A farm contractor runs large tractors and combines on wet, soft land. Tyres rut the soil and bog down, so he wants a triangular rubber track unit that bolts on in place of one driven wheel. He owns the machines and pays for their repairs. A worn road wheel must therefore come off in the field without opening its bearings, and belt wander must be correctable with hand tools while the belt is on. Work is in mud, water and stones.

The unit bolts to the vehicle's axle housing flange, 570 mm across with 16 M20 on 520 mm. It is driven by the half shaft's toothed sleeve (module 5, 42 teeth), whose teeth lie 91 to 116 mm outboard of the flange face. The tractor offers oil at up to 210 bar.

The maker is a heavy-plate fabricator with a machine shop, and buys in castings. Its lathe takes work up to 300 mm across and 400 mm long.

| Need | Target or limit |
|---|---|
| Volume | 200 a year |
| Load through the axle | 10 t |
| Drive torque, both directions | 25 kN m |
| Travel speed | 24 km/h at no more than 140 rpm of the axle |
| Mean ground pressure, own weight included | 120 kPa at most |
| Side force at the ground | 30 kN |
| Pitch to follow the ground | at least 8 degrees each way |
| Stone between belt and end wheel | 50 mm, no damage |
| Axle centre above firm ground | 1,150 to 1,450 mm |
| Length, width, height | 3,000 x 1,000 x 2,100 mm at most |
| Mass | 2,200 kg at most |
| Greasing | none between yearly services |
| Price | 25,000 euros a unit |

## Design

**Belt and drive wheel**

I start with the ground. With about 2.5 t of its own, the unit presses down with 12.5 t x 9.81 = 123 kN. A belt 660 wide, flat over 1,800 between the end wheels, gives 123 / (0.66 x 1.8) = 103 kPa.

At 24 km/h (6.67 m/s) and 140 rpm, the belt's cord must run at a radius of at least 455 mm. I take a 960 mm drive wheel. Its cord radius is 508 mm, so 24 km/h needs 125 rpm.

Rated torque is then a belt pull of 25 / 0.508 = 49 kN. The belt wraps the wheel by only 100 degrees. With wet friction of 0.2 and 60 kN in the slack strand, a smooth wheel would pass about 25 kN. So the wheel drives lugs. Twenty-one cross bars at the belt's 152 mm pitch fit the cord circle, and five or six are in mesh.

Tension follows from reverse and braking, when the front strand is the tight one. The tensioner sets that strand, so it must hold more than 49 kN or the rear strand goes slack. I choose 60 kN, which leaves 11.

**Where the pivot can go**

A pivot on the drive axis looks natural. But traction of 49 kN at the ground, 1.285 m below, less the 25 kN m of drive torque, would lift the nose with 38 kN m. The front of the belt would unload just when the tractor pulls. Lower down, the belt's own pull on the wheel helps, and the moments cancel at about 0.81 m. I put the pivot at 847 mm, where 3 kN m remains.

The wheel's rim reaches down to 805 mm, so no shaft can pass through there. One that cleared the rim would sit near 710 mm. It would hang the whole support some 140 mm deeper and be over 700 mm long, which the lathe can't take. I use two short stubs instead, one on each side.

Holding the unit from the inboard side alone would put 230 kN on one overhung stub. With two, each pivot carries:

- (100 kN weight + 92 kN belt pull) / 2 = 96 kN standing
- (100 + 130) / 2 = 115 kN at rated torque, or 122 with the 40 kN that then acts lengthwise
- 30 x 847 / 702 = 36 kN more under the side force, so about 155 kN

Each stub is one piece with a cranked bracket, cast in 42CrMo4. The bracket's head passes the rim with 6 mm to spare. Eight M20 and two dowels hold its foot to a cast boss on the frame. The stubs rock in sealed PTFE-lined spherical bearings, 90 x 130, which need no grease and take no edge load when the support springs. The inboard one takes side thrust both ways, and the outboard one floats.

**Getting the load round the wheel**

The vehicle holds only the inboard side, so the outboard pivot's load has to come back round the wheel. A yoke of 19 mm plate spreads it to two box arms, which run ahead of and behind the wheel, inside the belt, to a 38 mm inboard bracket. The arms are cantilevers, so their floors and top liners widen at the bracket, and braces box the bracket in. I estimate 120 to 175 MPa here when standing, still to be measured.

A cast yoke and frame would save welding. At 200 a year and 25,000 euros, I would rather cut S355 plate by laser, bend it and weld it, and keep castings for the frame bosses, trunnion brackets, shaft housing, hubs and wheels. Arm floors, trunnion brackets and idler hubs are each one design for every place.

At 8.5 degrees of pitch an arm meets a rubber pad. At 10 degrees it meets steel blocks beside the pad, after the rubber has given 14 mm.

**The drive line**

The 42CrMo4 shaft has the coupling teeth at one end and a module 3, 36-tooth spline at the other. Spline pressure is 463 kN over 36 x 6 x 39 mm, or 55 MPa. Torsion in the 99 mm neck is 131 MPa. The centre disc is piloted on both sides of the spline, so the teeth carry torque only. Ten M20 on 322 need to pass 155 kN. At about 170 kN of preload each and a friction of 0.15 they hold 255.

The belt pulls the wheel down outboard of both 32224 taper bearings. Their pressure centres lie about 98 and 233 mm inboard of the belt's middle, so the nearer one carries roughly 130 x 233 / 135 = 224 kN at rated torque. Its life has to be shown on test.

The wheel is a ductile iron casting. Welding 21 bars and two ribbed rims would cost more and distort.

**Keeping the belt tight**

The front axle sits in a swing arm, pinned low in the frame's nose. A 90 mm cylinder at 90 bar pushes its top with 57 kN, and the levers (322 against 308 mm) turn that into 60 kN in each strand.

A coil spring as soft as this would need over 250 mm of deflection, and there is no room for it. A 3 l accumulator does the work. Pushing the rod in by 62 mm raises the pressure to about 117 bar, and the relief valve opens at 170. A 50 mm stone on the idler asks for 34 mm of belt, and the recoil yields about 57.

Oil comes from the tractor through a check valve and a reducing valve. Two DN19 hoses run inside the frame, one to the cylinder through grommets in the cross webs, one to the accumulator.

For belt wander, the front axle turns 1 degree each way about a king pin. Two 1-in-10 wedges set and lock it. Their M16 screw heads face up, within reach of a socket on a long bar.

**Wheels that live in mud**

The rear idler pair takes the most. At rated torque both its strands pull with 109 kN, and with 50 kN from the ground that makes about 220 kN, or 110 per wheel. The lever from the axle's tube is 96 mm, so the 80 mm axle sees 210 MPa. The belt pulls almost over the outer bearing, so that one is the wider 33216, with a 30216 inside.

If the whole unit stands on one roller pair, its 60 mm axle sees 61 kN x 94.5 mm on each side, or 272 MPa. All axles are 42CrMo4. They are too long for the lathe, so they are plain ground bars with no shoulders.

Each hub runs in oil behind a cassette seal and a shroud. The wheel bolts to the hub's flange and comes off alone. A notch in the idler hub's flange lets the tension arm's pins out.

**Putting it together**

The frame is welded, bored and painted, then takes its valve block, accumulator, cylinder, tension arm, axles and hubs. The support, complete with drive wheel and inboard trunnion, is lowered on and bolted. The outboard trunnion and the yoke follow, with shims that centre the floating bearing. The belt goes on with both front idlers and the outer wheels off. So a belt change means five wheels, which I accept.

**Against the brief**

- Load, 10 t: to be tested. The support has the least reserve. The fatigue of its welds, with torque and side force added, must be calculated first.
- Torque, 25 kN m: to be tested. The disc's bolts hold 255 kN against 155. Still open, and to be worked out before release, are the shaft's fatigue under torsion and the belt's bending, and the lives of the nearer shaft bearing and of the rear idlers' outer bearings. In reverse or braking, the rear strand goes slack above 60 x 0.508 = 30 kN m.
- Speed: met, 24 km/h at 125 rpm, with 140 allowed.
- Ground pressure: met, a mean of 103 kPa against 120 on soil that takes the whole belt. Under the wheels it is higher. On a hard road only the tread bars touch.
- Side force: to be tested.
- Pitch: met for travel, 10 degrees each way against 8. There the lugs clear the arms by 17 mm, and by only 5 at full recoil, so the clearance of a running belt is to be tested.
- Stone: met for travel at the front idler. To be tested at full speed, and at the rear idler, where the slack must first come past the drive wheel or along the ground.
- Axle height: met, 1,285 mm, within 1,150 to 1,450.
- Size: met, 2,724 mm long with the tensioner fully out, 888 wide and 1,853 high standing level, or about 2,000 at full pitch. The limits are 3,000, 1,000 and 2,100.
- Mass: missed. The pieces add up to about 2,490 kg, 290 over. The frame and the belt are the heaviest groups. The belt is bought, and I won't thin the frame before the load test. Before release, 290 kg must come out of the plate and castings and the lighter unit must pass the load test again, or the contractor must accept the extra mass. The model still has the plate and castings at their full weight, with the 290 kg not yet taken out.
- Greasing: to be tested. Nothing has a grease nipple.
- Wheel change and tracking: to be tested in the field. By layout, the bearings stay closed when a wheel comes off, and tracking is set with the belt on.
- Price: not costed. Welded plate, repeated parts and bought bearings and hydraulics serve it. Material, bought parts and shop hours have to be added up.
- Volume, 200 a year: not shown until those hours are known.
- Vehicle fit: the 16 holes on 520 mm match, and so do the teeth, 91 to 116 mm from the flange face. The bracket's recess is 570 mm, like the flange, and must be opened for clearance.
- Lathe: the main shaft fits, at 220 x 294 mm. The wheels, shaft housing, centre disc, idler hubs and trunnion brackets are too wide, so the maker must name another machine or a supplier.

design.py (build123d, millimetres) builds the pieces and their assembly, and ends with product, the parts list, where each made piece names the folder of its shop programs. Its other words: bodies: what moves as one, the first standing still; joins: how the copies of a body hold; joints: a tree, each at 0 in the pose drawn; after: joints that move first; holds_by: the pair that keeps a setting, or hand, or load; stops: copies that meet at the end of a range; loops: pins that close a linkage; couples: gears, screws, belts and cables; cables: drawn only; order: each copy with the way it comes from, and how far; show: about six seconds of the product at work; bends: pressed aside as the other moves; part_of: the larger machine; in_place: wound, tied or threaded where it sits; carries: the load of its use; yearly: how many are made in a year; spec: the ratings, loads, sizes and flows of such a product; drives: what moves each axis; tools: tool points with their payload. Part 1 of 3:

FILE: design.py
"""Triangular rubber track unit for a large tractor or combine.

The front is at -x and the outboard side at -y. A size named *_W is a distance from the belt's middle plane.
Plates are drawn flat as seen from the side; round pieces are drawn about z, with z as that distance.
In an outline, a corner's third number is its radius, or its chamfer if negative.
"""

import math

from build123d import *


# Plate as sold
T2, T6, T10, T13, T19, T25, T32, T38 = 1.52, 6.35, 9.53, 12.7, 19.05, 25.4, 31.75, 38.1

# Threads, holes and fits
PITCH = {8: 1.25, 10: 1.5, 12: 1.75, 16: 2, 20: 2.5}
CLEARANCE = {8: 9, 10: 11, 12: 13.5, 16: 17.5, 20: 22}
WASHERS = {12: (13, 24, 2.5), 16: (17, 30, 3)}  # ISO 7089
G38, G34 = (16.66, 1.337, 15, 14, 22), (26.44, 1.814, 24.5, 16, 32)  # ports, ISO 1179: thread, pitch, core, depth, spanner
PILOT_PLAY, RUNNING_PLAY, SLIDING_PLAY, PRESS, WELD_GAP = 0.1, 0.06, 0.05, 0.05, 0.4
CONE_PRESS, CUP_PRESS = 0.02, 0.03  # bearing seats: m5 on a turning shaft, N7 in a hub; on a still axle the cones slide, f7
HEAVY_PRESS = 0.09  # H7/s6
O_RING, O_RING_DEPTH, O_RING_WIDTH = 3, 2.3, 4

# Belt
BELT_WIDTH, CARCASS, CORD, BELT_EDGE, BELT_TAPER = 660, 40, 27.6, 27, 48
LUGS, LUG_HEIGHT, LUG_BASE, LUG_W, LUG_TOP_W = 45, 80, 92, 152, 130
STRIP_W, STRIP = 158, 6
TREAD, BAR_ANGLE, BAR_TOP, BAR_ROOT, BAR_STAGGER, BAR_PHASE = 48, 39, 54, 98, 30, 86
BAR_TOE_W, BAR_NOSE_W, BAR_SHOULDER_W, BAR_END_W = 64, (98, 66), 278, 320

# Axes
IDLER_D, ROLLER_D, DRIVE_D = 686, 410, 960
IDLER_X, ROLLER_X, DRIVE_Z, PIVOT_Z = 900, 276, 1285, 847
IDLER_Z = TREAD + CARCASS + IDLER_D / 2
ROLLER_Z = TREAD + CARCASS + ROLLER_D / 2 - 1  # the tyres are pressed on the belt
PITCH_RANGE, TOE_RANGE = 10, 1

# Taper roller bearings, ISO 355: bore, outside, width, cone width, cup width, roller, rollers, cup angle
BEARING_30212 = (60, 110, 23.75, 22, 19, 11.8, 19, 14.93)
BEARING_30216 = (80, 140, 28.25, 26, 22, 14.1, 21, 16)
BEARING_33216 = (80, 140, 46, 46, 35, 12.6, 23, 15.83)
BEARING_32224 = (120, 215, 61.5, 58, 50, 23, 20, 16.2)
ROLLER_AXLE_D, IDLER_AXLE_D = BEARING_30212[0] - SLIDING_PLAY, BEARING_30216[0] - SLIDING_PLAY

# Spherical plain bearing, ISO 12240-1: bore, outside, inner ring's width, outer ring's width, sphere
BEARING_GE90 = (90, 130, 60, 50, 115)

# Cassette seals for mud, and the wiper of the tension arm's bushes: shaft, bore, width
ROLLER_SEAL, IDLER_SEAL, MAIN_SEAL, ARM_WIPER = (90, 120, 13), (120, 150, 15), (190, 220, 16), (40, 50, 4)
LIP_BITE = 1.3  # how far a free lip stands inside its track

# Frame
FRAME_W, TOWER_Z = 120, 790
INSIDE_W = FRAME_W - T19
FRONT_TOWER, REAR_TOWER = (-608, -385), (452, 597)
SIDE_PLATE = [
    (FRONT_TOWER[0], TOWER_Z), (-592, 655, 40), (-740, 545, 60), (-750, 306, 45), (-940, 306, 54), (-940, 196, 54),
    (-780, 196, 200), (-480, 275, 150), (-370, 228, 70), (-205, 228, 60), (-180, 333, 20), (180, 333, 20), (205, 228, 60),
    (350, 228, 60), (400, 333, 40), (660, 425, 150), (830, 336, 100), (995, 336, 90), (995, 520, 90), (800, 580, 200),
    (588, 660, 35), (REAR_TOWER[1], TOWER_Z), (REAR_TOWER[0], TOWER_Z), (445, 690, 50), (130, 745, 100), (-130, 745, 100),
    (-365, 703, 30), (FRONT_TOWER[1], TOWER_Z)]
SIDE_HOLES = [(-502, 508, 38), (443, 508, 14), (475, 774, 10), (565, 774, 10)]
SLOT_X, SLOT_Z, SLOT, SLOT_RIM, SLOT_ROUND = 291, 592, (196, 60), (236, 100), 3
SIDE_RIB_X, SIDE_RIB_Z, SIDE_RIB = (-625, -475), 425, 12  # its front end
FRONT_LIP_X, FRONT_LIP_W, CAP_STRIP = -487, 130, 32
FRAME_BOSS = [(0, 516, 120), (165, 590, 60), (165, 735, 50), (-165, 735, 50), (-165, 590, 60)]
BOSS_WINDOW = [(0, 580, 60), (90, 620, 25), (90, 678, 18), (-90, 678, 18), (-90, 620, 25)]
BOSS_BOLTS = [(s * x, z) for s in (-1, 1) for x, z in ((54, 571), (117, 612), (117, 689), (70, 701))]
BOSS_DOWELS, DOWEL_D, DOWEL_LENGTH, DOWEL_DEPTH, BOSS_THREAD = [(-142, 651), (142, 651)], 25, 70, 36, 36  # depths
BOSS, BOSS_COVE, BOSS_FOOT, BOSS_DRAFT = 74, 10, 3, 1.5
BOSS_W = FRAME_W + BOSS
FLOOR_LENGTH, FLOOR_Z, FLOOR_DRAINS = 880, 350, (-370, 0, 370)
NOSE_WEB_X, NOSE_WEB_Z, NOSE_WINDOW = -640, (290, 560), (190, 110)
NOSE_FLOOR_AT, NOSE_FLOOR, NOSE_SLOPE, NOSE_DRAIN = (-800, 210), 385, 21, 225
NOSE_DOUBLER = [(-932, 298, 46), (-932, 204, 46), (-781, 204, 190), (-630, 244, 15), (-630, 400, 15), (-690, 400, 20), (-760, 298, 60)]
NOSE_W = FRAME_W + T19
PIVOT_WEB_X, PIVOT_WEB_Z, HOSE_Z, HOSE_D, HOSE_HOLE = 120, (FLOOR_Z + T13, 728), 578, 28, 44
TUBE_W, ROLLER_TUBE_D, IDLER_TUBE_D = 126, 100, 120
GUARD_X, GUARD_Z, GUARD_RADIUS = (878, 990), (525, 703), 12
PAD_X, PAD_LENGTH, PAD_SCREW_W, PAD_FOOT = 532, 186, 70, 15.5
PAD = [(-50, 0), (50, 0), (78, 28, 22), (42, 60, 60), (-42, 60, 60), (-78, 28, 22)]
PAD_SLEEVE_D, PAD_SLEEVE, PAD_HOLE = 18, 15, 17.5
PAD_CELL, PAD_CELL_PITCH, PAD_CELL_DEPTH, PAD_POCKET = (26, 26), (33, 35), (46, 38), (14, 15, 48)

# Main pivot
PIVOT_W, STUB_PLAY, STUB_COLLAR_D, STUB_FILLET, THRUST, THRUST_D = 351, 0.02, 110, 1.524, 3, 108
FOOT_W, EYE_W, SPOT_D, SPOT_DEPTH = 238, (266, 312), 46, 2
TRUNNION = [(0, 514, 120), (166, 589, 60), (166, 722, 50), (80, 931, 80), (-80, 931, 80), (-166, 722, 50), (-166, 589, 60)]
KNEE_FRONT, KNEE_BACK = (728, 757), (748, 790)
PIVOT_BOSS_D, PIVOT_LIP_D, PIVOT_PLATE, PIVOT_PLATE_PCD, PIVOT_END_THREAD = 170, 116, (98, 14), 60, (12, 26)
THRUST_CAP_D, THRUST_CAP, THRUST_DOME, THRUST_CAP_THREAD = 230, 20, (150, 30), (12, 24)
COVER_D, COVER, COVER_PCD, COVER_SCREWS = 220, 12, 202, 8
SIGHT_D, SIGHT, SIGHT_STEM = 80, 6, 60

# Yoke and support
YOKE_W, YOKE_PAD_W, YOKE_KNEE_X, YOKE_BEND, YOKE_RADIUS, YOKE_K = 385, 308, 370, 38, 25, 0.43
YOKE_WAIST_Z, YOKE_KNEE_Z, YOKE_PAD_Z = 993, (834, 1037), (862, 1091)
YOKE_BELLY = [(-150, 792, 250), (0, 705, 122), (150, 792, 250)]
PAD_END = [(630, 888, 40), (630, 1034, 15), (586, YOKE_PAD_Z[1], 15)]
PAD_INNER_X = 470
YOKE_BOLTS = [*[(511, 908 + 50 * k) for k in range(4)], (568, 1058), (598, 996), (570, 933)]
YOKE_DOWELS, YOKE_DOWEL, YOKE_DOWEL_DEPTH, PLATE_DOWEL_HOLE = [(546, 1028), (548, 900)], (16, 60), 11, 16.5
YOKE_DOUBLER, DOUBLER_KEEL = [(140, 815, 100), (270, 850, 20), (270, 965, 20)], 735
ARM_END_W = YOKE_PAD_W - T19 - T25 - T2
ARM_X, ARM_TOP_Z, ARM_SKIRT_Z, ARM_CHAMFER, ARM_RADIUS = (477, 625), 1082, 896, 53, 19
ARM_FLOOR_Z, ARM_FLOOR_X, ARM_FLARE, FLARE_TOE = 945, 466, (350, 150), 14
LINER_X, LINER_TIP, LINER_TAPER_W, LINER_FLARE = (500, 546), (515, 531, -150), 20, ((400, 235), (580, 150))  # its root
BRACKET_W = YOKE_W - T38
ARM_LENGTH = BRACKET_W + ARM_END_W - T32
BRACKET, BRACKET_KEEL = [(260, 880, 150), (636, 880, 20), (636, 1070, 30), (335, 1345, 100), (255, 1585, 250)], 700
BRACE_X, BRACE_Z, BRACE_DEPTH, BRACE_RADIUS, HOOP_R = (135, 622), (892, 1062, 1335), 90, 28, 295
VEHICLE_PCD, VEHICLE_BOLTS, VEHICLE_LAND_D, LAND = 520, 16, 570, 1  # the axle housing's flange, M20
SCRAPER_X, SCRAPER_SPAN, SCRAPER_W = 546, 80, 198
SCRAPER = [(-605, 170, 10), (-343, 170), (-343, 258), (-440, 258, 10), (-460, 226, 10), (-605, 226, 10)]

# Drive wheel
SPOKES, DRIVE_W, RIM_W, RIM_WEB, BAND, RING_R, RING, RING_W = 21, 260, 172, 11, 13, 367, 15, 200
RIB, RIM_WINDOW, RIM_WINDOW_R, CROSS_BAR, CROSS_BAR_R, SPOKE, BLADE, WINDOW_R = 11, (72, 50), 425, (34, 26), 460, 22, 10, 314
SPOKE_ARM, SPOKE_FORK = [(312, 45, 25), (358, 105, 110), (372, 180), (392, 176), (378, 92, 150)], (330, 0, 30)
DRIVE_SEAT_W, DRIVE_WEB, DRIVE_PILOT, DRIVE_PCD, DRIVE_BOLTS, DRIVE_SPOT_R = -6, 32, 254, 322, 10, 214
DRIVE_DISH = [(222, DRIVE_SEAT_W + 3, 6), (234, 24, 20), (260, 47, 25)]
DRIVE_DISH_BACK = [(297, -45, 3), (294, 26, 10), (260, 26, 14), (234, DRIVE_SEAT_W - DRIVE_WEB, 30)]
DISC_D, DISC_W, DISC_RECESS, DISC_PILOT_W, DISC_RELIEF = 416, 19, 4, -26, (16, 4)
CAP_SEAT_D, CAP_SPIGOT, RETAINER_W, RETAINER_D, RETAINER, RETAINER_SKIRT = 140, 12, -12, 126, 16, 14
RETAINER_PCD, RETAINER_THREAD, RETAINER_RELIEF = 52, (20, 42), 12
DRIVE_CAP, DRIVE_CAP_FLOOR = [(81, 0), (81, 3), (63, 10, 14), (56, 33, 22), (12, 36, 120), (0, 36)], 22

# Main shaft and its housing, from the middle plane inboard
SPLINE_SIZE, SPLINE, SPLINE_BORE, HOB_RUN_OUT, BACKLASH = (3, 36), (13, 52), 102, 5, 0.15  # module and teeth
SHAFT_TIP, NOSE_D, NECK_D, NECK = -1, 96, 99, (55, 71, 76)
MAIN_BEARINGS, COLLAR_END, COUPLING, COUPLING_SIZE = (90, 241.5), 268, 25, (5, 42)  # the vehicle's toothed sleeve slides on the coupling
HOUSING_NOSE, HOUSING_MOUTH, HOUSING_RIB_D, HOUSING_D, HOUSING_FLANGE = 63, 266, 192, 470, 28
HOUSING_PILOT, HOUSING_SPIGOT, HOUSING_PCD, HOUSING_BOLTS, BOLT_LAND_D = 360, 10, 424, 12, 380
HOUSING_PLUG_W, HOUSING_PLUG_R = 166, 129
HOUSING_FACE, HOUSING_SEAT_D = BRACKET_W + LAND, HOUSING_D + 4
HOUSING_BACK = HOUSING_FACE - HOUSING_FLANGE - 3
HOUSING_WALL = [(172, HOUSING_BACK, 12), (156, 262, 40), (131, 225, 40), (127, HOUSING_NOSE)]
HOUSING_BELL = [(134, HOUSING_MOUTH, 8), (162, HOUSING_FACE + HOUSING_SPIGOT)]

# Idlers and rollers
SEAT_W, WHEEL_DISC, HUB_FLANGE, HUB_END_W, END_PLATE, TYRE = 212, 16, 25, 131, 10, 20
SHROUD, SHROUD_GAP, SHROUD_LAP = 4, 1, 10  # the labyrinth before each seal
IDLER_W, IDLER_PILOT, IDLER_PCD, IDLER_BOLTS, IDLER_FLANGE_D = (162, 282), 244, 300, 10, 348
IDLER_FLAT_R, IDLER_RIM = 178, 13
NOTCH, NOTCH_R = 46, 148  # in the hub's flange, to draw the tension arm's pins through
IDLER_FACE = [(196, 231, 40), (250, 275, 80)]
IDLER_BACK = [(254, 262, 66), (200, 215, 50)]
IDLER_CONE_W, IDLER_CUP_W, IDLER_NOSE_W, IDLER_RIB_D, IDLER_BARREL_D = 147, 184, 226, 124, 174
IDLER_PLATE_D, IDLER_PLATE_PCD, COUNTERSINK_D, IDLER_RING_D, IDLER_CAP_FLOOR_W = 100, 50, 26.88, 170, 242
IDLER_CAP_D, IDLER_CAP_EAR, IDLER_CAP_FLANGE, IDLER_DOME, IDLER_CAP_W = 214, 10, 7, (192, 180), 250
IDLER_CAP_PCD, IDLER_CAP_SCREWS = 218, 8
ROLLER_W, ROLLER_PILOT, ROLLER_PCD, ROLLER_BOLTS, ROLLER_FLANGE_D, ROLLER_CLOCK = (172, 269), 140, 218, 8, 262, 25
ROLLER_RECESS_R, ROLLER_RIM = 151, 14
ROLLER_CONE_W, ROLLER_CUP_W, ROLLER_NOSE_W, ROLLER_RIB_D, ROLLER_BARREL_D = 146, 214, 248, 96, 140
ROLLER_PLATE_D, CAP_THREAD, CAP_PITCH = 76, 125, 2
ROLLER_CAP_D, ROLLER_CAP_W, ROLLER_CAP_FLOOR_W, HEXAGON, HEXAGON_W = 138, (232, 268), 260, 90, 292
IDLER_END_THREAD, ROLLER_END_THREAD, CAP_SCREW_THREAD = (12, 26), (16, 30), (8, 16)  # size and depth
PLUG_D, PLUG_PITCH, PLUG_DEPTH, OIL_WAY = 10, 1, 12, 3  # oil plugs

# Tensioner, its arm measured from the front axle
ARM_PIVOT, ROD_PIN = (15, -180), (-46, 141)  # both pins pass the notch of the hub
CHEEK = [(-36, -238, 50), (66, -238, 50), (124, -60, 60), (124, 85, 40), (-10, 190, 70), (-100, 190, 52), (-100, -70, 60)]
CHEEK_W, BLOCK, BLOCK_WINDOW, JAW_X, BACK_X = 97, 110, (120, 114), (-88, 118), 86
WEDGE, WEDGE_SLOPE, WEDGE_CROWN, WEDGE_THREAD = (38, 80), 0.1, 700, 56
ADJUSTER_D, ADJUSTER_LENGTH, ADJUSTER_X, ADJUSTER_W, ADJUSTER_PLAY = 16, 80, 70, 58, 0.3
JAW_W, JAW_Z = CHEEK_W - T19, BLOCK / 2 + 0.3
SLEEVE_D, SLEEVE_W, ARM_BUSH = 80, 100, (44, 40)
KING_D, KING_HEAD, CIRCLIP, CIRCLIP_GROOVE = 30, (40, 8), (28.6, 1.5), 1.6  # DIN 471
PIN_D, PIN_PROUD, PIN_BOSS_D, EYE_GAP_W, PULLER_THREAD = 40, 14, 70, 23.5, (16, 22)
KEEPER, KEEPER_EDGE, KEEPER_SLOT, KEEPER_SCREWS = (80, 50), 13, 7, [(-22, -37), (22, -37)]
BASE_PIN = (-466, 751)
BORE, ROD_D, BARREL_D, CLOSED, STROKE, EYE_D, EYE_WIDTH, EYE_NECK, CYLINDER_PORT = 90, 50, 105, 450, 180, 70, 45, 44, 80
ACCUMULATOR, ACCUMULATOR_AT, ACCUMULATOR_SLOPE, SADDLES = (115, 520), (290, 760), 14, (70, 390)
SADDLE_HEIGHT, CLAMP_GAP, CLAMP_EAR, CLAMP_W, CLAMP_BOLT_W, CLAMP_THREAD = 85, 4, 24, 97, 82, (12, 26)
VALVE_BLOCK, VALVE_X, VALVE_SCREWS, GALLERY_D, DRILLING_D = (130, 90, 70), 285, [(0, -32), (0, 32)], 19, 8
CARTRIDGE_X, CAVITY, CARTRIDGE_NOSE, LINK_W, LINK_D = 32, 28, (12, 36), 24, 6
STEM_D, STEM_BORE, STEM, STEM_BEND, FERRULE, ELBOW = 22, 15, 20, 45, (36, 50), (42, 32)  # hose ends for DN19

UP = (Align.CENTER, Align.CENTER, Align.MIN)
DOWN = (Align.CENTER, Align.CENTER, Align.MAX)


def outline(corners):
    """A face through corners, each sharp, rounded or chamfered."""
    points, cuts = [Vector(*c[:2]) for c in corners], []
    for k, (corner, here) in enumerate(zip(corners, points)):
        back, on = (points[k - 1] - here).normalized(), (points[(k + 1) % len(points)] - here).normalized()
        size, half = corner[2] if len(corner) > 2 else 0, math.radians(back.get_angle(on)) / 2
        reach = size / math.tan(half) if size > 0 else -size
        crown = here + (back + on).normalized() * (size / math.sin(half) - size) if size > 0 else None
        cuts.append((here + back * reach, crown, here + on * reach))
    with BuildSketch() as sketch:
        with BuildLine():
            for (start, crown, end), following in zip(cuts, cuts[1:] + cuts[:1]):
                if crown is not None:
                    ThreePointArc(start, crown, end)
                elif start != end:
                    Line(start, end)
                if (following[0] - end).length > 1e-6:
                    Line(end, following[0])
        make_face()
    face = sketch.face()
    return face if face.normal_at().Z > 0 else -face


def both_sides(half):
    """The corners of an outline's +x half, and their mirror image."""
    return half + [(-x, *rest) for x, *rest in half[::-1]]


def section(corners):
    """The half section (radius, z) of a round piece."""
    return Plane.XZ * outline(corners)


def ring(bore, outside, z0, z1, edge=1):
    return section([(bore / 2, z0, -edge if bore else 0), (outside / 2, z0, -edge), (outside / 2, z1, -edge), (bore / 2, z1, -edge if bore else 0)])


def circle_of(count, diameter, start=90):
    """Places on a bolt circle."""
    return [(diameter / 2 * math.cos(a), diameter / 2 * math.sin(a)) for a in (math.radians(start + 360 * k / count) for k in range(count))]


def drilled(d, depth, thread=0, thread_depth=0):
    """A blind hole down from z = 0, with its drill point and its thread."""
    mouth = [(thread / 2, 0), (thread / 2, -thread_depth), (d / 2, -thread_depth)] if thread else [(d / 2, 0)]
    with BuildPart() as hole:
        revolve(section([(0, 0), *mouth, (d / 2, -depth), (0, -depth - 0.3 * d)]), Axis.Z)
    return hole.part


def tapped(d, depth):
    return drilled(round(d - PITCH[d] + 0.01, 1), depth + 3 * PITCH[d], d, depth)


def oil_hole(depth):
    return drilled(PLUG_D - PLUG_PITCH, depth, PLUG_D, PLUG_DEPTH)


def bent_strip(path, thickness, radius):
    """The section of a strip whose outer face follows a path that turns left."""
    points = [Vector(*p) for p in path]
    normals = [Vector(0, 0, 1).cross(b - a).normalized() for a, b in zip(points, points[1:])]
    inner = [p + (m + n) * thickness / (1 + m.dot(n)) for p, m, n in zip(points, normals[:1] + normals, normals + normals[-1:])]

    def side(corners, r):
        return [(p.X, p.Y, r * (0 < k < len(corners) - 1)) for k, p in enumerate(corners)]

    return outline(side(points, radius + thickness) + side(inner[::-1], radius))


def port(size):
    thread, _, core, depth, _ = size
    return drilled(core, depth + 4, thread, depth)


# The belt

RUN = math.sqrt(IDLER_X**2 + (DRIVE_Z - IDLER_Z) ** 2 - ((DRIVE_D - IDLER_D) / 2) ** 2)
RUN_ANGLE = math.atan2(DRIVE_Z - IDLER_Z, IDLER_X) + math.atan2((DRIVE_D - IDLER_D) / 2, RUN)
BELT_PATH = [  # up the front run and round: a straight, then a wheel's centre, radius and wrap
    (RUN, (0, DRIVE_Z), DRIVE_D / 2, 2 * RUN_ANGLE),
    (RUN, (IDLER_X, IDLER_Z), IDLER_D / 2, math.pi - RUN_ANGLE),
    (2 * IDLER_X, (-IDLER_X, IDLER_Z), IDLER_D / 2, math.pi - RUN_ANGLE)]
BELT_LENGTH = sum(run + (r + CORD) * wrap for run, _, r, wrap in BELT_PATH)
LUG_PITCH = BELT_LENGTH / LUGS


def on_belt(s, height, y=0):
    """The point s along the cord and height over the belt's inner face."""
    s, heading = s % BELT_LENGTH, RUN_ANGLE
    for run, (x, z), r, wrap in BELT_PATH:
        if s <= run + (r + CORD) * wrap + 1e-6:
            a, short = heading - max(s - run, 0) / (r + CORD), min(s - run, 0)
            return Vector(x - (r + height) * math.sin(a) + short * math.cos(a), y, z + (r + height) * math.cos(a) + short * math.sin(a))
        s, heading = s - run - (r + CORD) * wrap, heading - wrap


def belt_loop(height, y):
    """The closed line round the wheels at one height."""
    edges, s = [], 0
    for run, _, r, wrap in BELT_PATH:
        arc = (r + CORD) * wrap
        edges.append(Edge.make_line(on_belt(s, height, y), on_belt(s + run, height, y)))
        edges.append(Edge.make_three_point_arc(*(on_belt(s + run + arc * f, height, y) for f in (0, 0.5, 1))))
        s += run + arc
    return Wire(edges)


def tread_bar(s, side):
    """One bar of the chevron; s is where its top ends at the shoulder."""
    def spot(w, along, high):
        return on_belt(s + (w - BAR_SHOULDER_W) * math.tan(math.radians(BAR_ANGLE)) + along, CARCASS + high, side * w)

    top, root, sections = BAR_TOP / 2, BAR_ROOT / 2, []
    for w in range(30, BELT_WIDTH // 2 + 1, 75):
        corners = [(spot(w, along, high), r) for along, high, r in ((-root, -8, 0), (root, -8, 0), (top, TREAD, 6), (-top, TREAD, 6))]
        sections.append((Pos(0, side * w, 0) * section([(p.X, p.Z, r) for p, r in corners])).outer_wire())
    bar = Solid.make_loft(sections)
    nose = (spot(BAR_NOSE_W[0], -top, TREAD), spot(BAR_NOSE_W[1], top, TREAD), spot(BAR_TOE_W, 0, 0))
    shoulder = (spot(BAR_SHOULDER_W, -top, TREAD), spot(BAR_SHOULDER_W, top, TREAD), spot(BAR_END_W, 0, 0))
    for a, b, c in (nose, shoulder):
        normal = (b - a).cross(c - a)
        bar = bar.split(Plane(a, z_dir=normal * normal.dot(bar.center() - a)), Keep.TOP)
    return bar


def drive_lug(s):
    here = on_belt(s, 0)
    plane = Plane(here, x_dir=(0, 1, 0), z_dir=on_belt(s, -1) - here)
    with BuildPart() as lug:
        with BuildSketch(Plane.YZ):
            add(outline([(-LUG_BASE / 2 - 3, -10), (LUG_BASE / 2 + 3, -10), (27, LUG_HEIGHT, 34), (-27, LUG_HEIGHT, 34)]))
        extrude(amount=LUG_W + 5, both=True)
        ends = [(-LUG_W - 4, -11), (LUG_W + 4, -11), (LUG_TOP_W, LUG_HEIGHT + 1), (-LUG_TOP_W, LUG_HEIGHT + 1)]
        extrude(section(ends), LUG_BASE, both=True, mode=Mode.INTERSECT)
    return plane * lug.part


def make_belt():
    """Endless rubber track with steel cord, as sold; drawn as it lies on the wheels."""
    half = BELT_WIDTH / 2
    inner = [(half, CARCASS - BELT_EDGE), (half - BELT_TAPER, 0), (STRIP_W, 0), (STRIP_W - STRIP, -STRIP)]
    outer = [(half, CARCASS - 3), (half - 3, CARCASS)]
    with BuildPart() as belt:
        for steps, mode in ((outer, Mode.ADD), (inner, Mode.SUBTRACT)):
            loops = [belt_loop(h, -w) for w, h in steps] + [belt_loop(h, w) for w, h in steps[::-1]]
            add(Solid.make_loft(loops, ruled=True), mode=mode)
        add([tread_bar(BAR_PHASE + k * LUG_PITCH - BAR_STAGGER * (side > 0), side) for k in range(LUGS) for side in (-1, 1)])
        top = RUN + (DRIVE_D / 2 + CORD) * RUN_ANGLE
        add([drive_lug(top + k * LUG_PITCH) for k in range(LUGS)])
    return belt.part


# The frame

ARM_PIN = (ARM_PIVOT[0] - IDLER_X, ARM_PIVOT[1] + IDLER_Z)
TOP_PIN = (ROD_PIN[0] - IDLER_X, ROD_PIN[1] + IDLER_Z)
CYLINDER_LENGTH = math.dist(BASE_PIN, TOP_PIN)
TENSION_RANGE = (math.ceil(CLOSED - CYLINDER_LENGTH), math.floor(CLOSED + STROKE - CYLINDER_LENGTH))  # 36 back and 62 forward at the idler
BASE_KEEPER_SCREWS = [(BASE_PIN[0] + x, BASE_PIN[1] + z) for x, z in KEEPER_SCREWS]
NOSE_KEEPER_SCREWS = [(ARM_PIN[0] - z, ARM_PIN[1] + x) for x, z in KEEPER_SCREWS]


def make_side_plate():
    with BuildPart() as plate:
        extrude(outline(SIDE_PLATE), T19)
        extrude(outline(BOSS_WINDOW), T19, mode=Mode.SUBTRACT)
        with BuildSketch():
            with Locations((-SLOT_X, SLOT_Z), (SLOT_X, SLOT_Z)):
                SlotOverall(*SLOT)
            with Locations((-ROLLER_X, ROLLER_Z), (ROLLER_X, ROLLER_Z)):
                Circle((ROLLER_TUBE_D + WELD_GAP) / 2)
            with Locations((IDLER_X, IDLER_Z)):
                Circle((IDLER_TUBE_D + WELD_GAP) / 2)
            with Locations(BASE_PIN, ARM_PIN):
                Circle(PIN_D / 2)
            with Locations(*BASE_KEEPER_SCREWS):
                Circle(10 / 2)
            for x, z, d in SIDE_HOLES:
                with Locations((x, z)):
                    Circle(d / 2)
        extrude(amount=T19, mode=Mode.SUBTRACT)
    return plate.part


def make_nose_doubler():
    """With the nose floor it stiffens the side plates against the scrub of the front idlers."""
    with BuildPart() as doubler:
        extrude(outline(NOSE_DOUBLER), T19)
        with Locations(ARM_PIN):
            Hole(PIN_D / 2)
        with Locations(*NOSE_KEEPER_SCREWS):
            Hole(10 / 2)
    return doubler.part


def make_side_rib():
    front, rear = SIDE_RIB_X
    with BuildPart() as rib:
        extrude(outline([(front, 0), (rear, 0), (rear - SIDE_RIB, SIDE_RIB, 6), (front + SIDE_RIB, SIDE_RIB, 6)]), T6)
    return rib.part


def boss_casting(height):
    """It blends into the side plate; its foot takes the weld."""
    with BuildPart() as casting:
        extrude(offset(outline(FRAME_BOSS), BOSS_COVE + 3).face(), BOSS_FOOT, taper=BOSS_DRAFT)
        extrude(offset(outline(FRAME_BOSS), 2).face(), height, taper=BOSS_DRAFT)
        fillet(casting.faces().filter_by(Plane.XY).sort_by(Axis.Z)[1].inner_wires()[0].edges(), BOSS_COVE)
        extrude(outline(BOSS_WINDOW), height, taper=-BOSS_DRAFT, mode=Mode.SUBTRACT)
    return casting.part


def make_frame_boss():
    with BuildPart() as boss:
        add(boss_casting(BOSS))
        with Locations(*[(x, z, BOSS) for x, z in BOSS_BOLTS]):
            Hole((20 - PITCH[20]) / 2)
            Hole(20 / 2, BOSS_THREAD)
        with Locations(*[(x, z, BOSS) for x, z in BOSS_DOWELS]):
            add(drilled(DOWEL_D, DOWEL_DEPTH), mode=Mode.SUBTRACT)
    return boss.part


def make_slot_rim():
    with BuildPart() as rim:
        with BuildSketch():
            SlotOverall(*SLOT_RIM)
            SlotOverall(*SLOT, mode=Mode.SUBTRACT)
        extrude(amount=T6)
        fillet(rim.edges().group_by(Axis.Z)[-1], SLOT_ROUND)
    return rim.part


def make_frame_floor():
    with BuildPart() as floor:
        with BuildSketch():
            Rectangle(FLOOR_LENGTH, 2 * INSIDE_W)
            with Locations(*[(x, 0) for x in FLOOR_DRAINS]):
                Circle(40, mode=Mode.SUBTRACT)  # mud drains
        extrude(amount=T13)
    return floor.part


def make_nose_web():
    with BuildPart() as web:
        with BuildSketch():
            Rectangle(NOSE_WEB_Z[1] - NOSE_WEB_Z[0], 2 * INSIDE_W)
            RectangleRounded(*NOSE_WINDOW, 30, mode=Mode.SUBTRACT)
        extrude(amount=T13)
    return web.part


def make_nose_floor():
    with BuildPart() as floor:
        Box(NOSE_FLOOR, 2 * INSIDE_W, T13, align=(Align.MIN, Align.CENTER, Align.MIN))
        with Locations((NOSE_DRAIN, 0)):
            Hole(40)  # mud drain
    return floor.part


def make_pivot_web():
    """It ties the side plates together against the overhang of the trunnions. The hose passes through it; +x points down."""
    below, above = HOSE_Z - PIVOT_WEB_Z[0], PIVOT_WEB_Z[1] - HOSE_Z
    with BuildPart() as web:
        with Locations(((below - above) / 2, 0)):
            Box(below + above, 2 * INSIDE_W, T13, align=UP)
        Hole(HOSE_HOLE / 2)
    return web.part


def make_valve_shelf():
    with BuildPart() as shelf:
        Box(VALVE_BLOCK[0], 2 * INSIDE_W, T13, align=UP)
        with Locations(*VALVE_SCREWS):
            Hole(8 / 2)
    return shelf.part


def make_hose_guard():
    """A hood over the accumulator's oil end."""
    outer, inner, high = FRAME_W + T6, FRAME_W, GUARD_Z[1] - GUARD_Z[0]
    half = [(inner, high - T6, GUARD_RADIUS), (inner, 0), (outer, 0), (outer, high, GUARD_RADIUS + T6)]
    with BuildPart() as guard:
        extrude(outline(both_sides(half)), GUARD_X[1] - GUARD_X[0])
    return guard.part


def cap_screws(pad_x):
    return [(pad_x, y) for y in (-PAD_SCREW_W, PAD_SCREW_W)]


def tower_cap(half, pad_x):
    with BuildPart() as cap:
        extrude(outline(half + [(x, -w, *corner) for x, w, *corner in half[::-1]]), T13)
        with Locations(*cap_screws(pad_x)):
            Hole(12 / 2)
    return cap.part


def make_front_cap():
    front, rear = FRONT_TOWER
    return tower_cap([(rear, FRONT_LIP_W, 4), (FRONT_LIP_X, FRONT_LIP_W, 4), (FRONT_LIP_X, FRAME_W), (front, FRAME_W, 2)], -PAD_X)


def make_rear_cap():
    return tower_cap([(x, FRAME_W + T6, 2) for x in REAR_TOWER[::-1]], PAD_X)


def make_cap_strip():
    """Under the rear cap's edge."""
    (front, rear), low = REAR_TOWER, TOWER_Z - CAP_STRIP
    with BuildPart() as strip:
        extrude(outline([(front, TOWER_Z), (front, low, 4), (rear, low, 4), (rear, TOWER_Z)]), T6)
        for x, z, d in SIDE_HOLES[-2:]:
            with Locations((x, z)):
                Hole(d / 2)
    return strip.part


def axle_tube(axle_d, outside):
    """A bolt from below locks the axle in it."""
    with BuildPart() as tube:
        revolve(ring(axle_d + SLIDING_PLAY, outside, -TUBE_W, TUBE_W), Axis.Z)
        with Locations(Plane.XZ):
            Cylinder(16 / 2, outside, align=UP, mode=Mode.SUBTRACT)
    return tube.part


def make_roller_tube():
    return axle_tube(ROLLER_AXLE_D, ROLLER_TUBE_D)


def make_idler_tube():
    return axle_tube(IDLER_AXLE_D, IDLER_TUBE_D)


def pin_boss(length):
    with BuildPart() as boss:
        revolve(ring(PIN_D, PIN_BOSS_D, 0, length), Axis.Z)
    return boss.part


def make_cylinder_boss():
    return pin_boss(INSIDE_W - EYE_GAP_W)


def make_saddle():
    top, r = -CLAMP_GAP / 2, ACCUMULATOR[0] / 2
    with BuildPart() as saddle:
        with BuildSketch():
            with Locations((0, top)):
                Rectangle(2 * INSIDE_W, SADDLE_HEIGHT, align=(Align.CENTER, Align.MAX))
            Circle(r, mode=Mode.SUBTRACT)
        extrude(amount=T25)
        with Locations(*[Location((x, top, T25 / 2), (-90, 0, 0)) for x in (-CLAMP_BOLT_W, CLAMP_BOLT_W)]):
            add(tapped(*CLAMP_THREAD), mode=Mode.SUBTRACT)
    return saddle.part


def make_saddle_clamp():
    low, r = CLAMP_GAP / 2, ACCUMULATOR[0] / 2
    with BuildPart() as clamp:
        arch = [(CLAMP_W, low), (CLAMP_W, low + CLAMP_EAR, 3), (r + 9, low + CLAMP_EAR), (r - 3, r + 14, 55)]
        extrude(outline(both_sides(arch)), T25)
        Hole(r)
        with Locations(*[Location((x, low, T25 / 2), (-90, 0, 0)) for x in (-CLAMP_BOLT_W, CLAMP_BOLT_W)]):
            Cylinder(CLEARANCE[12] / 2, CLAMP_EAR, align=UP, mode=Mode.SUBTRACT)
    return clamp.part


def pad_cells():
    """The hollows that let the stop pad give, open below."""
    (across, along), cells = PAD_CELL_PITCH, []
    for column in (-1, 0, 1):
        for row in range(-2, 3):
            if column or abs(row * along) != PAD_SCREW_W:
                with BuildPart() as cell:
                    with BuildSketch():
                        with Locations((column * across, row * along)):
                            RectangleRounded(*PAD_CELL, 5)
                    extrude(amount=PAD_CELL_DEPTH[abs(column)], taper=1)
                cells.append(cell.part)
    return cells


def make_stop_pad():
    with BuildPart() as pad:
        extrude(section(PAD), PAD_LENGTH / 2, both=True)
        add(pad_cells(), mode=Mode.SUBTRACT)
        with Locations((0, -PAD_SCREW_W, PAD_FOOT), (0, PAD_SCREW_W, PAD_FOOT)):
            Cone(*PAD_POCKET, align=UP, mode=Mode.SUBTRACT)
            Hole(PAD_HOLE / 2)
    return pad.part


def make_stop_block():
    """The steel end of a stop pad. The arm meets its sloping top at the end of the pitch range, when the rubber has given up to 14 mm."""
    with BuildPart() as block:
        extrude(outline(PAD), T19)
        with Locations(Pos(-PAD_X, PIVOT_Z - TOWER_Z - T13) * Rot(0, 0, -PITCH_RANGE) * Pos(PAD_X, ARM_FLOOR_Z - PIVOT_Z)):
            Box(PAD_X, PAD_X, T19, align=(Align.CENTER, Align.MIN, Align.MIN), mode=Mode.SUBTRACT)
    return block.part


def make_pad_sleeve():
    """The screw clamps this, not the rubber."""
    with BuildPart() as sleeve:
        revolve(ring(CLEARANCE[12], PAD_SLEEVE_D, 0, PAD_SLEEVE, 0.5), Axis.Z)
    return sleeve.part


# The main pivot: a sealed spherical bearing on each side. The inboard one takes the side thrust both ways; the outboard one floats on its stub.

INNER_RING_W, OUTER_RING_W = ((PIVOT_W - width / 2, PIVOT_W + width / 2) for width in BEARING_GE90[2:4])
STUB_D, STUB_W, PIVOT_SEAT = BEARING_GE90[0] - STUB_PLAY, (INNER_RING_W[0] - THRUST, INNER_RING_W[1] - 1), BEARING_GE90[1]
PIVOT_PLATE_HOLES = circle_of(3, PIVOT_PLATE_PCD)
TRUNNION_FRONT = [(480, FOOT_W), (KNEE_FRONT[0], FOOT_W, 4), (KNEE_FRONT[1], EYE_W[1]), (KNEE_FRONT[1] + 4, EYE_W[1] + 10), (480, EYE_W[1] + 10)]
TRUNNION_BACK = [(KNEE_BACK[0] - 6, BOSS_W - 10), (KNEE_BACK[1], EYE_W[0], 8), (960, EYE_W[0]), (960, BOSS_W - 10)]


def trunnion_prism():
    with BuildPart() as prism:
        extrude(Plane.XY.offset(BOSS_W) * outline(TRUNNION), EYE_W[1] - BOSS_W, taper=1.5)
    return prism.part


def trunnion_cut(corners):
    with BuildPart() as cut:
        extrude(Plane.YZ * outline(corners), 200, both=True)
    return cut.part


def trunnion_blank():
    """The cranked casting: a foot on the frame, and a head that stands clear of the drive wheel."""
    with BuildPart() as blank:
        add(trunnion_prism())
        add([trunnion_cut(TRUNNION_FRONT), trunnion_cut(TRUNNION_BACK)], mode=Mode.SUBTRACT)
        extrude(Plane.XY.offset(BOSS_W) * outline(BOSS_WINDOW), FOOT_W - BOSS_W + 1, taper=-2, mode=Mode.SUBTRACT)
        r, (back, face) = STUB_COLLAR_D / 2, EYE_W
        collar = [(0, back), (r + 6, back), (r + 6, face), (r, face, 4), (r - 0.3, STUB_W[0]), (0, STUB_W[0])]
        revolve(Pos(0, PIVOT_Z) * section(collar), Axis((0, PIVOT_Z, 0), (0, 0, 1)))
    return blank.part


def trunnion_stub():
    r, (root, tip) = STUB_D / 2, STUB_W
    with BuildPart() as stub:
        revolve(section([(0, EYE_W[1]), (r + 5, EYE_W[1]), (r + 5, root), (r, root, STUB_FILLET), (r, tip, -1.5), (0, tip)]), Axis.Z)
    return stub.part


def make_trunnion_bracket():
    with BuildPart() as bracket:
        add(trunnion_blank())
        with Locations(*[(x, z, FOOT_W) for x, z in BOSS_BOLTS]):
            CounterBoreHole(CLEARANCE[20] / 2, SPOT_D / 2, SPOT_DEPTH, FOOT_W - BOSS_W)
        with Locations(*BOSS_DOWELS):
            Hole(DOWEL_D / 2)
        with Locations((0, PIVOT_Z)):
            add(trunnion_stub())
            with Locations(*[(x, z, STUB_W[1]) for x, z in PIVOT_PLATE_HOLES]):
                add(tapped(*PIVOT_END_THREAD), mode=Mode.SUBTRACT)
    return bracket.part


def make_thrust_washer():
    """On the inboard stub only: the outboard bearing has its thickness to float in."""
    bore, (back, face) = BEARING_GE90[0] / 2 + 0.25, (STUB_W[0], INNER_RING_W[0])
    with BuildPart() as washer:
        revolve(section([(bore, back, -1.5), (THRUST_D / 2, back, -0.5), (THRUST_D / 2, face), (bore, face)]), Axis.Z)
    return washer.part


def make_pivot_end_plate():
    return end_plate(*PIVOT_PLATE, PIVOT_PLATE_HOLES, PIVOT_END_THREAD[0])


def make_pivot_boss():
    start, seat, lip = STUB_W[0], (PIVOT_SEAT - CUP_PRESS) / 2, PIVOT_LIP_D / 2
    with BuildPart() as boss:
        revolve(section([(lip, start, -1), (PIVOT_BOSS_D / 2, start, -1), (PIVOT_BOSS_D / 2, YOKE_W, -1), (seat, YOKE_W, -1),
                         (seat, OUTER_RING_W[0]), (lip, OUTER_RING_W[0])]), Axis.Z)
    return boss.part


COVER_HOLES = circle_of(COVER_SCREWS, COVER_PCD, 180 / COVER_SCREWS)
COVER_GROOVE_W = YOKE_W - 2.5 - O_RING_WIDTH


def cover_spigot():
    """It holds the bearing's outer ring against the lip of the boss, and carries an O-ring."""
    spigot, groove, end = (PIVOT_SEAT - PILOT_PLAY) / 2, PIVOT_SEAT / 2 - O_RING_DEPTH, OUTER_RING_W[1]
    return [(PIVOT_LIP_D / 2, end), (spigot, end, -1), (spigot, COVER_GROOVE_W), (groove, COVER_GROOVE_W),
            (groove, COVER_GROOVE_W + O_RING_WIDTH), (spigot, COVER_GROOVE_W + O_RING_WIDTH), (spigot, YOKE_W)]


def make_pivot_cover():
    top = YOKE_W + COVER
    with BuildPart() as cover:
        revolve(section([*cover_spigot(), (COVER_D / 2, YOKE_W, -0.5), (COVER_D / 2, top, 2), (SIGHT_STEM / 2, top, -1), (SIGHT_STEM / 2, YOKE_W),
                         (PIVOT_LIP_D / 2, YOKE_W)]), Axis.Z)
        with Locations(*[(x, y, top) for x, y in COVER_HOLES]):
            Hole(CLEARANCE[8] / 2)
    return cover.part


def make_thrust_cap():
    flange, (dome, top) = YOKE_W + THRUST_CAP, (THRUST_DOME[0] / 2, YOKE_W + THRUST_DOME[1])
    with BuildPart() as cap:
        revolve(section([*cover_spigot(), (THRUST_CAP_D / 2, YOKE_W, -0.5), (THRUST_CAP_D / 2, flange, -1), (dome + 10, flange), (dome, top), (0, top),
                         (0, flange), (PIVOT_LIP_D / 2, flange)]), Axis.Z)
        with Locations(*[(x, y, flange) for x, y in COVER_HOLES]):
            Hole(CLEARANCE[THRUST_CAP_THREAD[0]] / 2)
    return cap.part


def make_sight_plug():
    """Amber window in the cover: it shows if water or rust has got to the bearing."""
    stem, seat = (SIGHT_STEM - PILOT_PLAY) / 2, YOKE_W + COVER
    with BuildPart() as plug:
        revolve(section([(0, YOKE_W), (stem, YOKE_W, -1), (stem, seat), (SIGHT_D / 2, seat), (SIGHT_D / 2, seat + SIGHT, 2), (0, seat + SIGHT)]), Axis.Z)
    return plug.part


# The yoke and the support that the vehicle carries

YOKE_HALF_TAN = math.tan(math.radians(YOKE_BEND / 2))
YOKE_FLAT_X = YOKE_KNEE_X - (YOKE_RADIUS + T19) * YOKE_HALF_TAN
YOKE_SLANT = (YOKE_W - YOKE_PAD_W) / math.sin(math.radians(YOKE_BEND)) - (2 * YOKE_RADIUS + T19) * YOKE_HALF_TAN
YOKE_ALLOWANCE = math.radians(YOKE_BEND) * (YOKE_RADIUS + YOKE_K * T19)
YOKE_CRANK = 2 * YOKE_ALLOWANCE + YOKE_SLANT
YOKE_PAD_X = YOKE_KNEE_X + (YOKE_W - YOKE_PAD_W) / math.tan(math.radians(YOKE_BEND)) + YOKE_RADIUS * YOKE_HALF_TAN
YOKE_HOLES, YOKE_DOWEL_HOLES = ([(s * x, z) for s in (-1, 1) for x, z in holes] for holes in (YOKE_BOLTS, YOKE_DOWELS))


def yoke_middle():
    low, high = YOKE_KNEE_Z
    sag = high - YOKE_WAIST_Z
    waist = (YOKE_FLAT_X**2 + sag**2) / (2 * sag)
    with BuildSketch() as middle:
        add(outline([(-YOKE_FLAT_X, high), (-YOKE_FLAT_X, low), *YOKE_BELLY, (YOKE_FLAT_X, low), (YOKE_FLAT_X, high)]))
        with Locations((0, YOKE_WAIST_Z + waist)):
            Circle(waist, mode=Mode.SUBTRACT)
        with Locations((0, PIVOT_Z)):
            Circle((PIVOT_BOSS_D + WELD_GAP) / 2, mode=Mode.SUBTRACT)
    return middle.face()


def pad_outline(inner_x):
    return outline([(inner_x, YOKE_PAD_Z[0]), *PAD_END, (inner_x, YOKE_PAD_Z[1])])


def crank_section(run):
    """The plate's section at a developed length from the start of the crank."""
    first = math.radians(YOKE_BEND) * min(run / YOKE_ALLOWANCE, 1)
    slant = min(max(run - YOKE_ALLOWANCE, 0), YOKE_SLANT)
    tilt = first - math.radians(YOKE_BEND) * max(run - YOKE_ALLOWANCE - YOKE_SLANT, 0) / YOKE_ALLOWANCE
    x = YOKE_FLAT_X + (YOKE_RADIUS + T19) * math.sin(first) + slant * math.cos(first) + YOKE_RADIUS * (math.sin(first) - math.sin(tilt))
    w = YOKE_W - (YOKE_RADIUS + T19) * (1 - math.cos(first)) - slant * math.sin(first) - YOKE_RADIUS * (math.cos(tilt) - math.cos(first))
    low, high = (a + (b - a) * run / YOKE_CRANK for a, b in zip(YOKE_KNEE_Z, YOKE_PAD_Z))
    back_x, back_w = x - T19 * math.sin(tilt), w - T19 * math.cos(tilt)
    return Face(Wire.make_polygon([(x, low, w), (x, high, w), (back_x, high, back_w), (back_x, low, back_w)]))


def make_yoke():
    with BuildPart() as end:
        for start, length, steps in ((0, YOKE_ALLOWANCE, 4), (YOKE_ALLOWANCE, YOKE_SLANT, 1), (YOKE_ALLOWANCE + YOKE_SLANT, YOKE_ALLOWANCE, 4)):
            loft([crank_section(start + length * k / steps) for k in range(steps + 1)])
        extrude(Plane.XY.offset(YOKE_PAD_W) * pad_outline(YOKE_PAD_X), -T19)
    with BuildPart() as yoke:
        extrude(Plane.XY.offset(YOKE_W) * yoke_middle(), T19, dir=(0, 0, -1))
        add(end.part)
        mirror(end.part, Plane.YZ)
        with Locations(*[(x, z, YOKE_PAD_W) for x, z in YOKE_HOLES]):
            Hole(CLEARANCE[20] / 2, T19)
        with Locations(*[(x, z + PIVOT_Z, YOKE_W) for x, z in COVER_HOLES]):
            Hole(8 / 2, T19)
        with Locations(*[Location((x, z, YOKE_PAD_W - T19), (180, 0, 0)) for x, z in YOKE_DOWEL_HOLES]):
            add(drilled(YOKE_DOWEL[0], YOKE_DOWEL_DEPTH), mode=Mode.SUBTRACT)
    return yoke.part


def make_yoke_doubler():
    with BuildPart() as doubler:
        extrude(outline([(0, DOUBLER_KEEL, 95), *both_sides(YOKE_DOUBLER)]), T13)
        with Locations((0, PIVOT_Z)):
            Hole((PIVOT_BOSS_D + WELD_GAP) / 2)
    return doubler.part


def pad_plate(thickness, dowel_hole):
    with BuildPart() as plate:
        extrude(pad_outline(PAD_INNER_X), thickness)
        with Locations(*YOKE_BOLTS):
            Hole(CLEARANCE[20] / 2)
        with Locations(*YOKE_DOWELS):
            Hole(dowel_hole / 2)
    return plate.part


def make_adjusting_plate():
    return pad_plate(T25, PLATE_DOWEL_HOLE)


def make_yoke_shim():
    """Chosen at assembly, to set the outboard bearing in the middle of its float."""
    return pad_plate(T2, PLATE_DOWEL_HOLE + 0.5)


def make_arm_end_plate():
    with BuildPart() as plate:
        extrude(pad_outline(PAD_INNER_X), T32)
        with Locations(*YOKE_BOLTS):
            Hole(20 / 2)
        with Locations(*YOKE_DOWELS):
            Hole(YOKE_DOWEL[0] / 2)
    return plate.part


ARM_SHELL = [(ARM_X[1], ARM_SKIRT_Z), (ARM_X[1], ARM_TOP_Z - ARM_CHAMFER), (ARM_X[1] - ARM_CHAMFER, ARM_TOP_Z), (ARM_X[0], ARM_TOP_Z),
             (ARM_X[0], ARM_FLOOR_Z + T19)]


def make_arm_shell():
    with BuildPart() as shell:
        extrude(bent_strip(ARM_SHELL, T10, ARM_RADIUS), ARM_LENGTH)
    return shell.part


def make_arm_liner():
    """It lies on the arm's back, flares into the bracket, and runs out where the bending is less."""
    (inner, outer), (*tip, tip_w), (near, far) = LINER_X, LINER_TIP, LINER_FLARE
    with BuildPart() as liner:
        extrude(outline([(near[0], BRACKET_W), (near[0], BRACKET_W - FLARE_TOE), (inner, near[1], 150), (inner, LINER_TAPER_W), *[(x, tip_w, 4) for x in tip],
                         (outer, LINER_TAPER_W), (outer, far[1]), (far[0], BRACKET_W - FLARE_TOE), (far[0], BRACKET_W)]), T25)
    return liner.part


SCRAPER_HOLES = [(s * SCRAPER_SPAN / 2 - SCRAPER_X, SCRAPER_W) for s in (-1, 1)]
ARM_FLOOR_HOLES = [(-x, s * y) for x, y in SCRAPER_HOLES for s in (-1, 1)]

def make_arm_floor():
    """It closes the arm and meets the stop pad. The scrapers fit either arm, for a left or a right unit."""
    outer, tip = ARM_X[1] - T10, BRACKET_W - ARM_LENGTH
    with BuildPart() as floor:
        extrude(outline([(ARM_FLOOR_X, tip), (outer, tip), (outer, BRACKET_W), (ARM_FLARE[0], BRACKET_W), (ARM_FLARE[0], BRACKET_W - FLARE_TOE),
                         (ARM_FLOOR_X, ARM_FLARE[1], 500)]), T19)
        with Locations(*ARM_FLOOR_HOLES):
            Hole(12 / 2)
    return floor.part


HOOP_OUTER = HOOP_R + T19
BRACE_RISE = math.atan2(BRACE_Z[2] - BRACE_Z[1], BRACE_X[1] - HOOP_OUTER)
BRACE_WALL = [(BRACE_X[1], BRACE_Z[0] + T13), (BRACE_X[1], BRACE_Z[1]),
              (HOOP_OUTER + T13 * math.sin(BRACE_RISE), BRACE_Z[2] - T13 * math.sin(BRACE_RISE) * math.tan(BRACE_RISE))]
BRACE_FLOOR = [(BRACE_X[0], DRIVE_Z - math.sqrt(HOOP_OUTER**2 - BRACE_X[0] ** 2)), (BRACE_X[0], BRACE_Z[0]), (BRACE_X[1], BRACE_Z[0])]
BRACE_DRAIN_X = sum(BRACE_X) / 2


def hoop_room(r):
    """The room for the vehicle's flange, open above."""
    with BuildSketch() as room:
        with Locations((0, DRIVE_Z)):
            Circle(r)
            Rectangle(2 * r, r, align=(Align.CENTER, Align.MIN))
    return room.face()


def make_brace_hoop():
    """It runs round the vehicle's flange and ties the two braces together."""
    with BuildPart() as hoop:
        with BuildSketch():
            add(hoop_room(HOOP_OUTER))
            add(hoop_room(HOOP_R), mode=Mode.SUBTRACT)
            with Locations((0, BRACE_Z[2])):
                Rectangle(2 * HOOP_OUTER, HOOP_OUTER, align=(Align.CENTER, Align.MIN), mode=Mode.SUBTRACT)
        extrude(amount=BRACE_DEPTH)
    return hoop.part


def make_brace_wall():
    """With its floor and lid it boxes the bracket in, from an arm's root to the hoop."""
    with BuildPart() as wall:
        extrude(bent_strip(BRACE_WALL, T13, BRACE_RADIUS), BRACE_DEPTH)
    return wall.part


def make_brace_floor():
    with BuildPart() as floor:
        extrude(bent_strip(BRACE_FLOOR, T13, BRACE_RADIUS), BRACE_DEPTH)
        with Locations(Location((BRACE_DRAIN_X, BRACE_Z[0], BRACE_DEPTH / 2), (90, 0, 0))):
            Hole(16 / 2, T13)  # vent and drain
    return floor.part


def make_brace_lid():
    (inner, outer), (low, knee, top), bend = BRACE_X, BRACE_Z, BRACE_RADIUS + T13
    with BuildPart() as lid:
        with BuildSketch():
            add(outline([(outer, low), (outer, knee, bend), (HOOP_OUTER, top), (inner, top), (inner, low, bend)]))
            add(hoop_room(HOOP_R), mode=Mode.SUBTRACT)
        extrude(amount=T10)
    return lid.part


def make_scraper():
    with BuildPart() as scraper:
        extrude(outline(SCRAPER), T10)
        with BuildSketch():
            with Locations(*SCRAPER_HOLES):
                SlotOverall(CLEARANCE[12] + 8, CLEARANCE[12])
        extrude(amount=T10, mode=Mode.SUBTRACT)
    return scraper.part


HOUSING_HOLES = circle_of(HOUSING_BOLTS, HOUSING_PCD)
VEHICLE_HOLES = circle_of(VEHICLE_BOLTS, VEHICLE_PCD, 180 / VEHICLE_BOLTS)


def bracket_outline():
    return outline([(0, BRACKET_KEEL, 122), *both_sides(BRACKET)])


def make_inboard_bracket():
    with BuildPart() as bracket:
        extrude(bracket_outline(), T38)
        with Locations((0, DRIVE_Z, 0)):
            Cylinder(HOUSING_SEAT_D / 2, LAND, align=UP, mode=Mode.SUBTRACT)
        with Locations((0, DRIVE_Z, T38)):
            Cylinder(VEHICLE_LAND_D / 2, LAND, align=DOWN, mode=Mode.SUBTRACT)
            Hole(HOUSING_PILOT / 2)
            with Locations(*HOUSING_HOLES):
                Hole(20 / 2)
            with Locations(*VEHICLE_HOLES):
                Hole(CLEARANCE[20] / 2)
        with Locations((0, PIVOT_Z)):
            Hole((PIVOT_BOSS_D + WELD_GAP) / 2)
            with Locations(*[(x, z, T38) for x, z in COVER_HOLES]):
                add(tapped(*THRUST_CAP_THREAD), mode=Mode.SUBTRACT)
    return bracket.part


# The drive

MAIN_BORE, MAIN_SEAT, MAIN_WIDTH = BEARING_32224[:3]
MAIN_CUPS = (MAIN_BEARINGS[0] + MAIN_WIDTH, MAIN_BEARINGS[1] - MAIN_WIDTH)
MAIN_SEALS = (HOUSING_NOSE + MAIN_SEAL[2], HOUSING_MOUTH - MAIN_SEAL[2])
HOUSING_OUTSIDE = [((HOUSING_PILOT - PILOT_PLAY) / 2, HOUSING_FACE + HOUSING_SPIGOT, -1), ((HOUSING_PILOT - PILOT_PLAY) / 2, HOUSING_FACE),
                   (HOUSING_D / 2, HOUSING_FACE), (HOUSING_D / 2 - 1, HOUSING_BACK, 3), *HOUSING_WALL]
HOUSING_PLUGS = [Location((0, s * HOUSING_PLUG_R, HOUSING_PLUG_W), (-90 * s, 0, 0)) for s in (1, -1)]  # to fill and to drain


def make_shaft_housing():
    seal, seat, rib = MAIN_SEAL[1] / 2, (MAIN_SEAT - CUP_PRESS) / 2, HOUSING_RIB_D / 2
    bore = [(seal, HOUSING_NOSE, -1), (seal, MAIN_SEALS[0]), (seat, MAIN_SEALS[0], -1), (seat, MAIN_CUPS[0]), (rib, MAIN_CUPS[0]),
            (rib, MAIN_CUPS[1]), (seat, MAIN_CUPS[1]), (seat, MAIN_SEALS[1], -1), (seal, MAIN_SEALS[1]), (seal, HOUSING_MOUTH, -1)]
    with BuildPart() as housing:
        revolve(section([*bore, *HOUSING_BELL, *HOUSING_OUTSIDE]), Axis.Z)
        revolve(ring(BOLT_LAND_D, HOUSING_D + 2, HOUSING_BACK - 1, HOUSING_FACE - HOUSING_FLANGE, 0), Axis.Z, mode=Mode.SUBTRACT)
        with Locations(*[(x, y, HOUSING_FACE) for x, y in HOUSING_HOLES]):
            Hole(CLEARANCE[20] / 2, HOUSING_FLANGE)
        with Locations(*[plug * Pos(0, 0, 1) for plug in HOUSING_PLUGS]):
            add(oil_hole(HOUSING_PLUG_R - rib + 3), mode=Mode.SUBTRACT)
    return housing.part


def spline_corners(size, root, tip, backlash):
    """An involute spline's outline, 20 degrees."""
    module, teeth = size
    pitch = module * teeth / 2
    base = pitch * math.cos(math.radians(20))

    def roll(r):
        angle = math.acos(min(base / r, 1))
        return math.tan(angle) - angle

    radii = [root, *[r for r in ((base + pitch) / 2, pitch, (pitch + tip) / 2) if r > root + 0.5], tip]
    flank = [(r, (math.pi * module / 2 - backlash) / (2 * pitch) + roll(pitch) - roll(r)) for r in radii]
    tooth = [(r, -a) for r, a in flank] + flank[::-1]
    return [(r * math.cos(a + k * math.tau / teeth), r * math.sin(a + k * math.tau / teeth)) for k in range(teeth) for r, a in tooth]


SPLINE_TIP, COUPLING_TIP = (module * (teeth / 2 + 1) for module, teeth in (SPLINE_SIZE, COUPLING_SIZE))
SHAFT_END = COLLAR_END + COUPLING
SHAFT_TEETH = [(SPLINE_SIZE, SPLINE[0], SPLINE[1] + HOB_RUN_OUT), (COUPLING_SIZE, COLLAR_END, SHAFT_END)]
RETAINER_HOLES = circle_of(3, RETAINER_PCD)


def shaft_blank():
    """The main shaft as turned. The nose and the bearing seat centre the hub on both sides of the spline."""
    nose, seat, collar, cone = (NOSE_D + CONE_PRESS) / 2, (MAIN_BORE + CONE_PRESS) / 2, MAIN_SEAL[0] / 2, MAIN_BEARINGS[1]
    with BuildPart() as shaft:
        revolve(section([(0, SHAFT_TIP), (nose, SHAFT_TIP, -1), (nose, SPLINE[0]), (SPLINE_TIP, SPLINE[0], -2), (SPLINE_TIP, SPLINE[1]),
                         (NECK_D / 2, NECK[0], 4), (NECK_D / 2, NECK[1], 4), (seat, NECK[2]), (seat, cone, 2), (seat + 14, cone), (collar, cone + 4),
                         (collar, COLLAR_END, 2), (COUPLING_TIP, COLLAR_END, -1), (COUPLING_TIP, SHAFT_END, -3), (0, SHAFT_END)]), Axis.Z)
    return shaft.part


def make_main_shaft():
    with BuildPart() as shaft:
        add(shaft_blank())
        for (module, teeth), start, end in SHAFT_TEETH:
            root, tip = module * (teeth / 2 - 1.25), module * (teeth / 2 + 1)
            with BuildSketch(Plane.XY.offset(start)):
                Circle(tip + 5)
                Polygon(*spline_corners((module, teeth), root, tip + 0.5, BACKLASH), align=None, mode=Mode.SUBTRACT)
            extrude(amount=end - start, mode=Mode.SUBTRACT)
        with Locations(*[Location((x, y, SHAFT_TIP), (180, 0, 0)) for x, y in RETAINER_HOLES]):
            add([tapped(*RETAINER_THREAD), drilled(CLEARANCE[20], RETAINER_RELIEF)], mode=Mode.SUBTRACT)
    return shaft.part


DRIVE_HOLES = circle_of(DRIVE_BOLTS, DRIVE_PCD)
HUB_SPLINE, HUB_SPLINE_W = spline_corners(SPLINE_SIZE, SPLINE_BORE / 2 - 0.5, SPLINE_TIP + 0.6, 0), -NECK[0]
